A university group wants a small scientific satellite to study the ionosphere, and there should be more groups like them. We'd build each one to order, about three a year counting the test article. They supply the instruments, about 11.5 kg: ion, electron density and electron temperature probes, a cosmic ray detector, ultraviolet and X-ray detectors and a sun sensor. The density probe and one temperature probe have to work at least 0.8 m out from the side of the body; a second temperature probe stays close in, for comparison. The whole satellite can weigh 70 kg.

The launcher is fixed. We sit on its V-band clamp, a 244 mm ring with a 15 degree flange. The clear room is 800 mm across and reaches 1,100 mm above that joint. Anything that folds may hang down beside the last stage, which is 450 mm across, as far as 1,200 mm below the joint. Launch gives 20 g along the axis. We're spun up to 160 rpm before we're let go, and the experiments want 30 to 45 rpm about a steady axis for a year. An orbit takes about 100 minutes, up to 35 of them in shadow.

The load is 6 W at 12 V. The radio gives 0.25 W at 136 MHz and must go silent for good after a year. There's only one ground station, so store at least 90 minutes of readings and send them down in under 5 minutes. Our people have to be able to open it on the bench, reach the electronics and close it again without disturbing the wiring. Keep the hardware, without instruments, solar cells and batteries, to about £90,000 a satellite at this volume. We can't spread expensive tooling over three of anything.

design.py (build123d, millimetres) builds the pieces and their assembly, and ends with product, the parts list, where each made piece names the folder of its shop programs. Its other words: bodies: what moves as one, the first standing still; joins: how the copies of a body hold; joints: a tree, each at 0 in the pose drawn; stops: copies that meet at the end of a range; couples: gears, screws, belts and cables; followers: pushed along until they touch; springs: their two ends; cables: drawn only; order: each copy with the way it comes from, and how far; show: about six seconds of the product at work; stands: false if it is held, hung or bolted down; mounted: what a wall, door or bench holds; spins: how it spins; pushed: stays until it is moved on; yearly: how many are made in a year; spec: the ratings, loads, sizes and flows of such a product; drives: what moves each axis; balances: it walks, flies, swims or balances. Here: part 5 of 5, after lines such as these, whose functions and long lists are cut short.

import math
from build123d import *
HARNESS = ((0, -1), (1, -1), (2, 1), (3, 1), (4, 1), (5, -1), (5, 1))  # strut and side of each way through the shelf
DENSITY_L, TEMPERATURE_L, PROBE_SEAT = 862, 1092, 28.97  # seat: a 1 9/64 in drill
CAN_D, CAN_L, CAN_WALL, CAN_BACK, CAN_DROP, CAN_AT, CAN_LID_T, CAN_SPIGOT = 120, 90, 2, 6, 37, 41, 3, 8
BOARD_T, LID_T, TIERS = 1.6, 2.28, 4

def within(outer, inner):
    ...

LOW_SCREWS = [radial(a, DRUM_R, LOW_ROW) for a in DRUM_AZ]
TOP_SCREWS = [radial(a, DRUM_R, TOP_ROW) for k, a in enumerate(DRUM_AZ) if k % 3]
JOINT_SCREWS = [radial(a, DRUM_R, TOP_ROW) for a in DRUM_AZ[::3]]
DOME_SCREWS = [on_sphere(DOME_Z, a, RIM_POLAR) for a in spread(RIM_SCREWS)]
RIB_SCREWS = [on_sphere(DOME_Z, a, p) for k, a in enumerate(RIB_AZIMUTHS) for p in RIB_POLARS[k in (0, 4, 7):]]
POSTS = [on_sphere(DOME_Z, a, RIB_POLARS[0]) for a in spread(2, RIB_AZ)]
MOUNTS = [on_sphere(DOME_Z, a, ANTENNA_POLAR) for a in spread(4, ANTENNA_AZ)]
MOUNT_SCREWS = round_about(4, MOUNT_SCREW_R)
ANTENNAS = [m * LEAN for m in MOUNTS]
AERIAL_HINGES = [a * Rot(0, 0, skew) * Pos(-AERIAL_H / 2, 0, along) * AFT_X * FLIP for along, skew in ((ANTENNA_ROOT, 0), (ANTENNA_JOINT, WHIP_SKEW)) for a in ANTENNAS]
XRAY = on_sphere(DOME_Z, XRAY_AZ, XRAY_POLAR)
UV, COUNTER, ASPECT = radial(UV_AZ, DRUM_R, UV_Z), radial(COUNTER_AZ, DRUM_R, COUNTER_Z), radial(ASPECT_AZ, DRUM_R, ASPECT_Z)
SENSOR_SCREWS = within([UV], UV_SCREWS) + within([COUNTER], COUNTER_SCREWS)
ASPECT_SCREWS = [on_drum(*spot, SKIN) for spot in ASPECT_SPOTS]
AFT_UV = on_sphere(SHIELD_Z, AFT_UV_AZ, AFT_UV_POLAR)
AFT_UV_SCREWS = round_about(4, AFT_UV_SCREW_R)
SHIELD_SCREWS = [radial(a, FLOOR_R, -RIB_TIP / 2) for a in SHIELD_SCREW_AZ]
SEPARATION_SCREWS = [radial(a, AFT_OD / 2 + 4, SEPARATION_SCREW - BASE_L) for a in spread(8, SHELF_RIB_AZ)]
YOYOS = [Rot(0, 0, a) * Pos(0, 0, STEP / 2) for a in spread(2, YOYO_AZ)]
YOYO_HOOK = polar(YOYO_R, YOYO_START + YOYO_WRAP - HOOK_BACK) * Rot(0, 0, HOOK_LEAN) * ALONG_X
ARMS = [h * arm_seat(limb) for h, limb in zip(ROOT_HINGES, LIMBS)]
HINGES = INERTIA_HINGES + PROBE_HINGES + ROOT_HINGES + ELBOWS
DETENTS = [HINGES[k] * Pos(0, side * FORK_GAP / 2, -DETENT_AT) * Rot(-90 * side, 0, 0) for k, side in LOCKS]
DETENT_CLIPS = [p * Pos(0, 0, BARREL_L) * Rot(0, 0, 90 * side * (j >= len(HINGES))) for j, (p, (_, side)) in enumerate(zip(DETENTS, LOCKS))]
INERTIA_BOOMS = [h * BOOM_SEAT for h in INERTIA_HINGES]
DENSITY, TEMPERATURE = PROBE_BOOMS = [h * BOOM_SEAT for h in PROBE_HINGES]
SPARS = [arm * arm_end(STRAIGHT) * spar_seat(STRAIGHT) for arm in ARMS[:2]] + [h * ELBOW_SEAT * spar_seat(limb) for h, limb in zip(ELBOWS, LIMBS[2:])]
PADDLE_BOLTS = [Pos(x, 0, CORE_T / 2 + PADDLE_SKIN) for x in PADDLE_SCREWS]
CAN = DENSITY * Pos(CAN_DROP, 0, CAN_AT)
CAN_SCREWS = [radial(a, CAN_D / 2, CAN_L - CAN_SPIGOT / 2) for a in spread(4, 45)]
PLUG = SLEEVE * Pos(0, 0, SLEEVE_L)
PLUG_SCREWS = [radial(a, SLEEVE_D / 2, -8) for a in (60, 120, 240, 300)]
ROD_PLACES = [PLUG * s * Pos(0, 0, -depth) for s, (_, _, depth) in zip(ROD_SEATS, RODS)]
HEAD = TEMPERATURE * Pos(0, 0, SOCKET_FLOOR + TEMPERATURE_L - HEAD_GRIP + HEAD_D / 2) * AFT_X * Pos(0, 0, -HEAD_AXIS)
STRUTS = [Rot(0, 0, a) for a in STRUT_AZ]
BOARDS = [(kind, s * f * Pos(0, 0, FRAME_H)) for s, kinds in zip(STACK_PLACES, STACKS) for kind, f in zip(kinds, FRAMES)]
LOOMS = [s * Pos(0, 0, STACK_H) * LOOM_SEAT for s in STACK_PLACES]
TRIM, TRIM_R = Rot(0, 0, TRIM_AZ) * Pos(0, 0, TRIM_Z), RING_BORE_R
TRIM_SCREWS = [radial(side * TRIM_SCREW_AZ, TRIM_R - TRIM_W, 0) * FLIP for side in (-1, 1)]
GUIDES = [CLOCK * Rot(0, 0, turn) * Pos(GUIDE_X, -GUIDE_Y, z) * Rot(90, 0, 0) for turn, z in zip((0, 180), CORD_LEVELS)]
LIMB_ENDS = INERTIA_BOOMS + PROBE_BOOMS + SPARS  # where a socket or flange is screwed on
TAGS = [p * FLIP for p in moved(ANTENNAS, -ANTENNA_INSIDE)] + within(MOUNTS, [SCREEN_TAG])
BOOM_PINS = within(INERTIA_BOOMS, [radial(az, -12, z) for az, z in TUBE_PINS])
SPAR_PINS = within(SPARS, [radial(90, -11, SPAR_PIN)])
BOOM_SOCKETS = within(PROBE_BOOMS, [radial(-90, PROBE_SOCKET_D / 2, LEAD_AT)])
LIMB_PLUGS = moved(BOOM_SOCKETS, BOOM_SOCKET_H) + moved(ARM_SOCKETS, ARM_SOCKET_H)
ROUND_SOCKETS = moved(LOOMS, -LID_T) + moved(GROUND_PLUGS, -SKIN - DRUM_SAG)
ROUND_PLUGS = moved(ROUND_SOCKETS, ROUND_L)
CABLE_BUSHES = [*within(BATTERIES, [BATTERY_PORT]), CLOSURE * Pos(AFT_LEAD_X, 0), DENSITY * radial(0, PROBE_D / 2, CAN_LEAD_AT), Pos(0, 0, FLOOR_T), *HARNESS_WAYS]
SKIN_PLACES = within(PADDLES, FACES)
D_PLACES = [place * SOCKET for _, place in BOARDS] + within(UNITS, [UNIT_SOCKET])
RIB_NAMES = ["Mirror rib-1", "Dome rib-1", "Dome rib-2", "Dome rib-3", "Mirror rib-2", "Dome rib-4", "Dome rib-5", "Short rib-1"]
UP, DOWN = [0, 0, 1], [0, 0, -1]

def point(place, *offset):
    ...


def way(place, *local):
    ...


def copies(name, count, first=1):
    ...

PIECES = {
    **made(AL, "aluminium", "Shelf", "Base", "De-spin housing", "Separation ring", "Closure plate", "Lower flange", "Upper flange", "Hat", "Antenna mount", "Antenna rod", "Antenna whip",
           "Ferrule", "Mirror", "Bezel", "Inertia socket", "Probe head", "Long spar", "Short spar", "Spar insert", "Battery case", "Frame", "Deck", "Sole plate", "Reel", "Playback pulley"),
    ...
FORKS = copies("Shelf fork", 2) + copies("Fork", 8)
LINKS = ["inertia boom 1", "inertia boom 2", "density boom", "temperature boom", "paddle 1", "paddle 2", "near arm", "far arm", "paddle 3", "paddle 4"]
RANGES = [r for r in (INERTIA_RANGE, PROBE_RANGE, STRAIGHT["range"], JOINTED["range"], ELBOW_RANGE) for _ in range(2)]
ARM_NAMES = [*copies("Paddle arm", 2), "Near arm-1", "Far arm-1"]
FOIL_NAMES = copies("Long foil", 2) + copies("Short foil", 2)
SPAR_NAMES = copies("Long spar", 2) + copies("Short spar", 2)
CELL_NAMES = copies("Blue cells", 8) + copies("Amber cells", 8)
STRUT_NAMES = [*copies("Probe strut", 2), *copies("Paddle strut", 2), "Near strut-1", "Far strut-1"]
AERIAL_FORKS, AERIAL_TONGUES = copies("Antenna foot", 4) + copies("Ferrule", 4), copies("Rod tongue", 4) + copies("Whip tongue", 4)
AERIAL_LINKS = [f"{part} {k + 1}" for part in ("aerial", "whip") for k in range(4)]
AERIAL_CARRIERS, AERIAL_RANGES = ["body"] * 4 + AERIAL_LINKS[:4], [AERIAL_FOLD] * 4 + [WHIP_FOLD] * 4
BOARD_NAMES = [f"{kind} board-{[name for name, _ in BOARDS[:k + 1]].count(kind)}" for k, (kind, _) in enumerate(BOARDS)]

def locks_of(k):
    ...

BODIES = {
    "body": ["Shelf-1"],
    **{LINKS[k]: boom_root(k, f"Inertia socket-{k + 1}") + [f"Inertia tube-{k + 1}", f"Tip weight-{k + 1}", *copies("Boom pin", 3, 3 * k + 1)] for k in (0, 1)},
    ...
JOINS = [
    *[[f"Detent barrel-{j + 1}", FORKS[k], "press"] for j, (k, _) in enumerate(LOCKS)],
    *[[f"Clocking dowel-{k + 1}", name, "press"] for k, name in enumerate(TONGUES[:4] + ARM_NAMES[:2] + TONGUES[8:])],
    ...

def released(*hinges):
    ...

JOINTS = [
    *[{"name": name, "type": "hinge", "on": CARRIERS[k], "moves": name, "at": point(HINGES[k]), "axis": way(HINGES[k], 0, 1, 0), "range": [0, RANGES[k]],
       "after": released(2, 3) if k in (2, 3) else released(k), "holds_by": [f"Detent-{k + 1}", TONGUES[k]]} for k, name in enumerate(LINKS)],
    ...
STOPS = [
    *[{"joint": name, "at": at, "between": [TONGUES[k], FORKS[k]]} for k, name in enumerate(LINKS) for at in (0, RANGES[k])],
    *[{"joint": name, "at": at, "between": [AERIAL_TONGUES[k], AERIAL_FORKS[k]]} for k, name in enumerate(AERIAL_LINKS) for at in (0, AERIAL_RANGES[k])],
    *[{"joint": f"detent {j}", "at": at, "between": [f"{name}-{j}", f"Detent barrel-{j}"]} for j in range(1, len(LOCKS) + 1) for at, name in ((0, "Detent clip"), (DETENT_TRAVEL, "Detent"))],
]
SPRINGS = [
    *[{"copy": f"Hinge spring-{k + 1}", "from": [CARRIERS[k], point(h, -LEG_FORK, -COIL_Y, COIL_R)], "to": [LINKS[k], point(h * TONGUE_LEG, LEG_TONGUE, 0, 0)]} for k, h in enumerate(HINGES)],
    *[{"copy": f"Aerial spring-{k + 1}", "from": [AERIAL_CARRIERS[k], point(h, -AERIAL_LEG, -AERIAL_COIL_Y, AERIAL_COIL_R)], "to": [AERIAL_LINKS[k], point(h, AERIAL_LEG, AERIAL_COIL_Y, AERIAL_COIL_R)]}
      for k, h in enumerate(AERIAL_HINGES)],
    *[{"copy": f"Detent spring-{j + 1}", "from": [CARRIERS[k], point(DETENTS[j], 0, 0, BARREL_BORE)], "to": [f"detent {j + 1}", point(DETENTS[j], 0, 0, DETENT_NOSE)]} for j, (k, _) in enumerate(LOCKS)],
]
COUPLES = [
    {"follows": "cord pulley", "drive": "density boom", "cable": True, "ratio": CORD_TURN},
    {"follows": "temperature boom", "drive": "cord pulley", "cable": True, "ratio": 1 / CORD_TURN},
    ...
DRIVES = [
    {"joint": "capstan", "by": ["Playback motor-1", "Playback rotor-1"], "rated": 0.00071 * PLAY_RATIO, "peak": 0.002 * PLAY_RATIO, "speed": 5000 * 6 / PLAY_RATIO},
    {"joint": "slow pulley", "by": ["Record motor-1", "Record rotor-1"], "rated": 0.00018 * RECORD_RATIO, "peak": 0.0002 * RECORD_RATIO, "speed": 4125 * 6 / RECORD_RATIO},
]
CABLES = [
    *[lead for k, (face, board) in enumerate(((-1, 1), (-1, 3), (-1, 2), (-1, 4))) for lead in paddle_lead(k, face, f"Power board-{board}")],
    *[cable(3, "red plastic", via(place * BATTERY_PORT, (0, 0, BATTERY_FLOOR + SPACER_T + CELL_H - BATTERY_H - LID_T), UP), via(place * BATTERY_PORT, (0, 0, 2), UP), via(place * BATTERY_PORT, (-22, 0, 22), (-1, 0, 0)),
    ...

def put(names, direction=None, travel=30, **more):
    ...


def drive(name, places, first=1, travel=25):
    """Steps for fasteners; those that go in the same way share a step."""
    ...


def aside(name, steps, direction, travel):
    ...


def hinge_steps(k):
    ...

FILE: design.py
def lock_steps(*locks):
    steps = []
    for j in locks:
        parts = [put(f"Detent barrel-{j + 1}"), put(f"Detent spring-{j + 1}", way(DETENTS[j], *DOWN), 22), put(f"Detent-{j + 1}", way(DETENTS[j], *DOWN), 32),
                 put(f"Detent clip-{j + 1}", way(DETENT_CLIPS[j], 1, 0, 0), 8)]
        steps += aside(f"detent {j + 1}", parts, way(DETENTS[j]), 13)
    return steps


def fork_screw_step(k):
    return put(copies("Fork screw", 2, 2 * k - 3), way(HINGES[k], 1, 0, 0), 60)


def fork_steps(k):
    return [put(FORKS[k], way(HINGES[k], 1, 0, 0), 60), fork_screw_step(k), *hinge_steps(k)]


def root_steps(k):
    """The inner barrel points into the lower dome, so it is pressed in on the bench; its spring and detent go in through the outer barrel's seat and the tongue."""
    outer, inner = locks_of(k)
    n, out, clip = inner + 1, way(DETENTS[outer]), DETENT_CLIPS[inner]
    return [{"group": f"root fork {k - 3}", "steps": [put(FORKS[k]), put(f"Detent barrel-{n}", way(DETENTS[inner]), 10)]},
            put(f"@root fork {k - 3}", path=[way(HINGES[k], 1, 0, 0), way(DETENTS[outer], 0, 0, 70)]), fork_screw_step(k), *hinge_steps(k),
            put(f"Detent spring-{n}", out, 65), put(f"Detent-{n}", out, 65), put(f"Detent clip-{n}", path=[way(clip, 14, 0, 0), way(clip, 0, 0, -70)]), *lock_steps(outer)]


def socket_steps(k, name):
    out = way(LIMB_ENDS[k])
    return [put(f"Clocking dowel-{k + 1}", out, 10), put(name, out, 20), put(f"Limb screw-{k + 1}", out, 70)]


def inertia_steps(k):
    out, n = way(INERTIA_BOOMS[k]), k + 1
    boom = [put(FORKS[k]), *hinge_steps(k), *lock_steps(k), *socket_steps(k, f"Inertia socket-{n}"), put(f"Inertia tube-{n}", out, 50), put(f"Tip weight-{n}", out, 45),
            *drive("Boom pin", BOOM_PINS[3 * k:3 * k + 3], 3 * k + 1, 28)]
    return [{"group": f"inertia boom {n}", "steps": boom}, put(f"@inertia boom {n}", path=[[0, 0, -3.5], way(HINGES[k], 90, 0, 0)]), put(copies("Shelf screw", 4, 13 + 4 * k), UP)]


def paddle_steps(k):
    arm, spar, n = ARMS[k], SPARS[k], k + 1
    panel = [put(f"Paddle core-{n}")]
    for face in (2 * k, 2 * k + 1):
        panel += [put(f"Paddle skin-{face + 1}", way(SKIN_PLACES[face])), put(CELL_NAMES[2 * face:2 * face + 2], way(SKIN_PLACES[face]))]
        panel += [put(copies("Terminal strip", 2, 2 * face + 1), way(SKIN_PLACES[face]))] * (k < 2)
    return [*root_steps(4 + k), put(copies("Arm dowel", 2, 2 * k + 1), way(arm), 10),
            *aside(f"arm {n}", [put(ARM_NAMES[k]), put(f"Arm socket-{n}", way(arm, *DOWN)), put(FOIL_NAMES[k], way(arm, *DOWN), 10)], way(arm), 20), put(f"Arm screw-{n}", way(arm), 50),
            *(fork_steps(6 + k) + lock_steps(6 + k) if k > 1 else []), *socket_steps(4 + k, f"Spar flange-{n}"),
            *aside(f"spar {n}", [put(SPAR_NAMES[k]), put(copies("Spar insert", 3, 3 * k + 1), way(spar, 1, 0, 0), 25)], way(spar), 40), put(f"Spar pin-{n}", way(SPAR_PINS[k]), 26),
            *aside(f"panel {n}", panel, way(spar), 500), *drive("Paddle screw", within(SKIN_PLACES[2 * k:2 * k + 2], PADDLE_BOLTS), 6 * k + 1)]


def plug_steps(j):
    out = way(D_PLACES[j], -1, 0, 0)
    return [put(f"D plug-{j + 1}", out, 12), put(copies("Jack screw", 2, 2 * j + 1), out, 25)]


def round_socket_steps(k):
    return [put(f"Round socket-{k + 1}", way(ROUND_SOCKETS[k], *DOWN), 18 if k < len(LOOMS) else 60), put(f"Jam nut-{k + 1}", way(ROUND_SOCKETS[k]), 15)]


def stack_steps(k):
    """Each card is screwed to its frame and plugged on the bench, where a driver has room."""
    steps = []
    for tier in range(TIERS):
        j = TIERS * k + tier
        card = [put(BOARD_NAMES[j]), put(f"D socket-{j + 1}", UP, 10)]
        module = [put(f"Frame-{(TIERS + 1) * k + tier + 1}"), *aside(f"card {j + 1}", card, UP, 10), put(copies("Socket screw", 2, 2 * j + 1), UP), *plug_steps(j)]
        steps += aside(f"module {j + 1}", module, UP, 30)
    return [*steps, put(f"Frame-{(TIERS + 1) * (k + 1)}", UP), *aside(f"lid {k + 1}", [put(f"Stack lid-{k + 1}"), *round_socket_steps(k)], UP, 30), put(copies("Stack bolt", 4, 4 * k + 1), UP, 125)]


def aerial_hinge_steps(k):
    hinge = AERIAL_HINGES[k]
    return [put(f"Aerial spring-{k + 1}", way(hinge, 1, 0, 0), 16), put(AERIAL_TONGUES[k], way(hinge), 20), put(f"Aerial pin-{k + 1}", way(hinge, 0, 1, 0), 16)]


def antenna_steps(k):
    out, n = way(ANTENNAS[k]), k + 1
    aerial = [put(f"Antenna foot-{n}"), *aerial_hinge_steps(k), put(f"Antenna rod-{n}", out, 15), put(f"Ferrule-{n}", out, 15), *aerial_hinge_steps(k + 4), put(f"Antenna whip-{n}", out, 15)]
    return [put(f"Insulator-{n}", out), *aside(f"antenna {n}", aerial, out, 45),
            *[put(f"{name}-{j + 1}", way(TAGS[j]), 10) for j in (k, k + 4) for name in ("Solder tag", "Tag screw")]]


def bearing(k):
    return [f"Bearing outer-{k}", f"Bearing inner-{k}"]


RECORDER_STEPS = [
    put("Deck-1"), put(bearing(1), DOWN, 10), put(bearing(3), DOWN, 10), put(["Playback motor-1", "Playback rotor-1"], UP), put(["Record motor-1", "Record rotor-1"], UP), put(copies("Motor screw", 4), DOWN),
    put(["Playback pulley-1", "Record pulley-1"], DOWN, 10),
    put("Idler-1", DOWN, 30),
    *aside("capstan", [put("Capstan-1"), put("Flywheel-1", UP, 45), put("Clutch spring-1", DOWN, 20), *aside("slow pulley", [put("Slow pulley-1"), put(bearing(5), DOWN, 10)], DOWN, 15),
                       put("Bearing shim-1", DOWN, 10)], DOWN, 45),
    *[put(name, in_place="wound") for name in ("Playback belt-1", "Record belt-1", "Slow belt-1")], put(copies("Sole post", 4), DOWN),
    *aside("sole", [put("Sole plate-1"), put(bearing(2), UP, 10), put(bearing(4), UP, 10)], DOWN, 20), put(copies("Sole screw", 4), DOWN),
    put(copies("Tape head", 2), UP), put("Tape guide-1", UP), put("Bearing shim-2", UP), *aside("reel", [put("Reel-1"), put(bearing(7), DOWN, 12), put(bearing(6), DOWN, 10)], UP, 20),
    put("Bearing shim-3", UP), put("Reel screw-1", UP), put("Tape-1", in_place="wound"),
    *aside("roller", [put("Roller arm-1"), put("Pinch roller-1", UP, 15), put("Axle-1", UP)], UP, 25), put("Roller arm screw-1", UP), put("Tape loop-1", in_place="threaded"),
    put(copies("Keeper post", 2), UP), put("Tape keeper-1", UP), put(copies("Keeper screw", 2), UP),
    put("Deck bush-1", UP, 15), put("Deck bush-2", DOWN, 15), put(copies("Pad post", 2), UP), put(copies("Pressure pad", 2), UP), put(copies("Deck post", 4), UP),
]

ESCAPEMENT_STEPS = [
    put("Closure plate-1"), put("Cable bush-3", UP, 8), put("Escapement plate-1", UP), put(copies("Pillar", 3), UP),
    *aside("pulley", [put("Cord pulley-1"), put("Great wheel-1", DOWN, 12)], UP, 30),
    *aside("centre arbor", [put("Centre arbor-1"), put("Centre pinion-1", DOWN, 12), put("Centre wheel-1", UP, 25)], UP, 30),
    *aside("escape arbor", [put("Arbor-1"), put("Escape pinion-1", DOWN, 18), put("Escape wheel-1", UP, 25)], UP, 30),
    *aside("pallet arbor", [put("Arbor-2"), put("Pallet-1", UP, 25)], UP, 30),
    put("Escapement plate-2", UP, 10), put(copies("Pillar screw", 3), UP), put("Aft probe-1", DOWN), put(copies("Aft probe screw", 3), DOWN, 45),
]

DRUM_STEPS = [
    put("Drum-1"), put("Lower flange-1", DOWN), put("Upper flange-1", UP), put("Ring dowel-1", UP, 10), *round_socket_steps(4), *round_socket_steps(5),
    put("UV detector-1", way(UV, *DOWN)), put("Side counter-1", way(COUNTER, *DOWN)),
    *drive("Drum screw", LOW_SCREWS + TOP_SCREWS + SENSOR_SCREWS), put("Detector ring-1", way(UV)), put("Counter cap-1", way(COUNTER)),
    put("Aspect sensor-1", way(ASPECT, *DOWN)), put("Aspect plate-1", way(ASPECT)), *drive("Aspect screw", within([ASPECT], ASPECT_SCREWS)),
]

DOME_STEPS = [
    put("Upper dome-1"), put("Hat-1", DOWN, 150), *[put(name, DOWN, 150) for name in RIB_NAMES], put("Dome ring-1", DOWN, 50),
    *[put(f"Antenna mount-{k + 1}", way(m, *DOWN), 20) for k, m in enumerate(MOUNTS)], *drive("Dome screw", DOME_SCREWS + RIB_SCREWS + within(MOUNTS, MOUNT_SCREWS)),
    put("Trim weight-1", DOWN, 30), *drive("Trim screw", within([TRIM], TRIM_SCREWS), travel=45),
    put("X-ray counter-1", way(XRAY, *DOWN), 15), put("Bezel-1", way(XRAY)), put(copies("Bezel screw", 4), way(XRAY)),
    *aside("cosmic ray", [put("Instrument plate-1"), put("Cosmic ray unit-1", DOWN, 100), put(copies("Cosmic ray screw", 4), UP)], UP, 100), put(copies("Hat screw", 8), UP),
    *aside("ion probe", [put("Bell-1"), put("Stalk-1", UP), put(copies("Bell screw", 6, 7), UP), put(copies("Stalk nut", 6), DOWN, 10)], UP, 95), put(copies("Bell screw", 6), UP, 12),
    put(copies("Lifting eye", 2), UP, 12),
    put("Grid bush-1", UP, 10), *aside("ball", [put("Lower grid-1"), put("Ion collector-1", UP, 80), put("Upper grid-1", UP, 50)], UP, 40),
    *[step for k in (0, 1) for step in (put(f"Mirror post-{k + 1}", way(POSTS[k]), 15), put(f"Mirror-{k + 1}", UP, 10))], *[step for k in range(4) for step in antenna_steps(k)],
]

DENSITY_STEPS = [
    put("Density tube-1", way(DENSITY), 40), put("Oscillator can-1", way(DENSITY), DENSITY_L), put("Cable bush-4", path=[way(CABLE_BUSHES[3], 0, 0, 8), way(DENSITY, 0, 0, CAN_L)]),
    *aside("oscillator", [put("Can lid-1"), put("Oscillator-1", way(CAN, *DOWN), 20), put(copies("Oscillator screw", 2), way(CAN))], way(DENSITY), DENSITY_L),
    *drive("Boom screw", within([CAN], CAN_SCREWS)),
    put("End sleeve-1", way(DENSITY), 45), put("Electrode plug-1", way(DENSITY)), *drive("Boom screw", within([PLUG], PLUG_SCREWS), 5),
    *[step for k, p in enumerate(ROD_PLACES) for step in (put(f"Electrode rod-{k + 1}", way(p), 35), put(f"Electrode hoop-{k + 1}", way(p), 8))],
]

ORDER = [
    put("Shelf-1"), put("Base-1", DOWN), put(copies("Base screw", 8), UP), put(copies("Cable bush", len(HARNESS) + 1, 5), UP, 8), *drive("Cord guide", GUIDES, travel=12),
    *[put(name, path=[way(s, 22, 0, 0), [0, 0, -120]]) for name, s in zip(STRUT_NAMES, STRUTS)], put(copies("Shelf screw", 12), UP),
    *[put(f"Strut shim-{k + 1}", way(s, 0, 1, 0), 16) for k, s in enumerate(STRUTS)], put(copies("Strut screw", 6), DOWN, 70),
    *aside("recorder", RECORDER_STEPS, DOWN, 170), put(copies("Deck screw", 4), UP), *aside("escapement", ESCAPEMENT_STEPS, DOWN, 90), put(copies("Closure screw", 6), DOWN, 60),
    *aside("yo-yo", [put("De-spin housing-1"), *drive("Yo-yo hook", within(YOYOS, [YOYO_HOOK]))], DOWN, 200),
    *aside("drum", DRUM_STEPS, UP, 30), put(copies("Flange screw", 8), UP), put(copies("Cutter socket", 2), UP, 10), *fork_steps(2), *fork_steps(3),
    *aside("lower dome", [put("Lower dome-1"), put("Aft UV detector-1", way(AFT_UV, *DOWN), 20), *drive("Aft UV screw", within([AFT_UV], AFT_UV_SCREWS))], DOWN, 170),
    *drive("Lower dome screw", SHIELD_SCREWS), put("Separation ring-1", DOWN, 35), *drive("Separation screw", SEPARATION_SCREWS),
    *inertia_steps(0), *inertia_steps(1),
    *[step for k in (0, 1) for step in (put(f"Battery case-{k + 1}", UP), put(f"Battery spacer-{k + 1}", UP, 100), put(f"Battery-{k + 1}", UP, 100),
                                       *aside(f"battery lid {k + 1}", [put(f"Battery lid-{k + 1}"), put(f"Battery pad-{k + 1}", DOWN, 10)], UP, 20))],
    put(copies("Cable bush", 2), UP, 8), put(copies("Battery bolt", 8), UP, 115), *[step for k in range(4) for step in stack_steps(k)],
    *[step for k in (1, 2) for step in aside(f"unit {k}", [put(f"Experiment unit-{k}"), *plug_steps(len(BOARDS) + k - 1)], UP, 30)], put("Spin switch-1", UP), put(copies("Unit screw", 10), UP, 200),
    put(["Balance weight-1", "Small balance weight-1"], UP), put(copies("Balance screw", 2), UP, 60), *drive("Loom plug", ROUND_PLUGS[:4], travel=12),
    *aside("upper dome", DOME_STEPS, UP, 40), *drive("Joint screw", JOINT_SCREWS),
    *lock_steps(*locks_of(2)), *socket_steps(2, "Probe socket-1"), *DENSITY_STEPS,
    *lock_steps(*locks_of(3)), *socket_steps(3, "Probe socket-2"), put("Temperature tube-1", way(TEMPERATURE), 40), put("Probe head-1", way(TEMPERATURE), 20), put("Boom probe-1", way(HEAD)),
    *drive("Boom socket", BOOM_SOCKETS, travel=8), *[step for k in range(4) for step in paddle_steps(k)], *drive("Limb plug", LIMB_PLUGS[:2], travel=8),
    *[put(f"Limb plug-{k + 3}", path=[way(LIMB_PLUGS[k + 2], 0, 0, 18.5), way(arm, 40, 0, -5)]) for k, arm in enumerate(ARMS)],
    # The charges go in last and from outside, then the links that switch the satellite on and arm it
    put(copies("Cutter", 2), DOWN, 35),
    *[step for k, y in enumerate(YOYOS) for step in (put(f"Yo-yo weight-{k + 1}", way(y, 1, 0, 0), 20), put(f"Release screw-{k + 1}", way(y, 1, 0, 0)), put(f"Yo-yo spring-{k + 1}", in_place="wound"))],
    put("Turn-on plug-1", way(ROUND_PLUGS[4]), 12), put("Arming plug-1", way(ROUND_PLUGS[5]), 12),
]

# The limbs are folded by hand, with the detents drawn back; in flight the detents ride on the tongues and drop in by themselves
LOCKED = dict.fromkeys(released(*range(10)), 0)
FOLDED = {name: RANGES[k] for k, name in enumerate(LINKS) if name != "temperature boom"}
SHOW = [
    {"move": released(*range(10)), "seconds": 0.2},
    {"move": {**FOLDED, **dict(zip(AERIAL_LINKS, AERIAL_RANGES))}, "seconds": 1.5},
    {"move": dict.fromkeys(AERIAL_LINKS, 0), "seconds": 0.8},
    {"move": {"spin": 120}, "seconds": 0.6, "steady": True},
    {"move": {"density boom": 0, "spin": 330}, "seconds": 1.5, "steady": True},
    {"move": {**dict.fromkeys(FOLDED, 0), "spin": 500}, "seconds": 1.4, "steady": True},
    {"move": {**LOCKED, "spin": 530}, "seconds": 0.2, "steady": True},
    {"move": {"spin": 720, "capstan": -1440, "slow pulley": -90}, "seconds": 1.4, "steady": True},
]

product = {
    "name": "Ionosphere satellite",
    "yearly": 3,
    "pieces": PIECES,
    "bodies": BODIES,
    "joins": JOINS,
    "joints": JOINTS,
    "stops": STOPS,
    "couples": COUPLES,
    "followers": [{"joint": "pallet", "between": ["Pallet-1", "Escape wheel-1"], "pushed": True}],
    "springs": SPRINGS,
    "drives": DRIVES,
    "cables": CABLES,
    "order": ORDER,
    "spins": {"axis": UP, "at": point(Location())},
    "show": SHOW,
    "balances": True,  # it flies, and its spin steadies it
    "stands": False,
    "mounted": copies("Lifting eye", 2),  # on the ground it hangs by these
    "spec": {"grams": 61600, "volts": 12, "watts": 6},
}
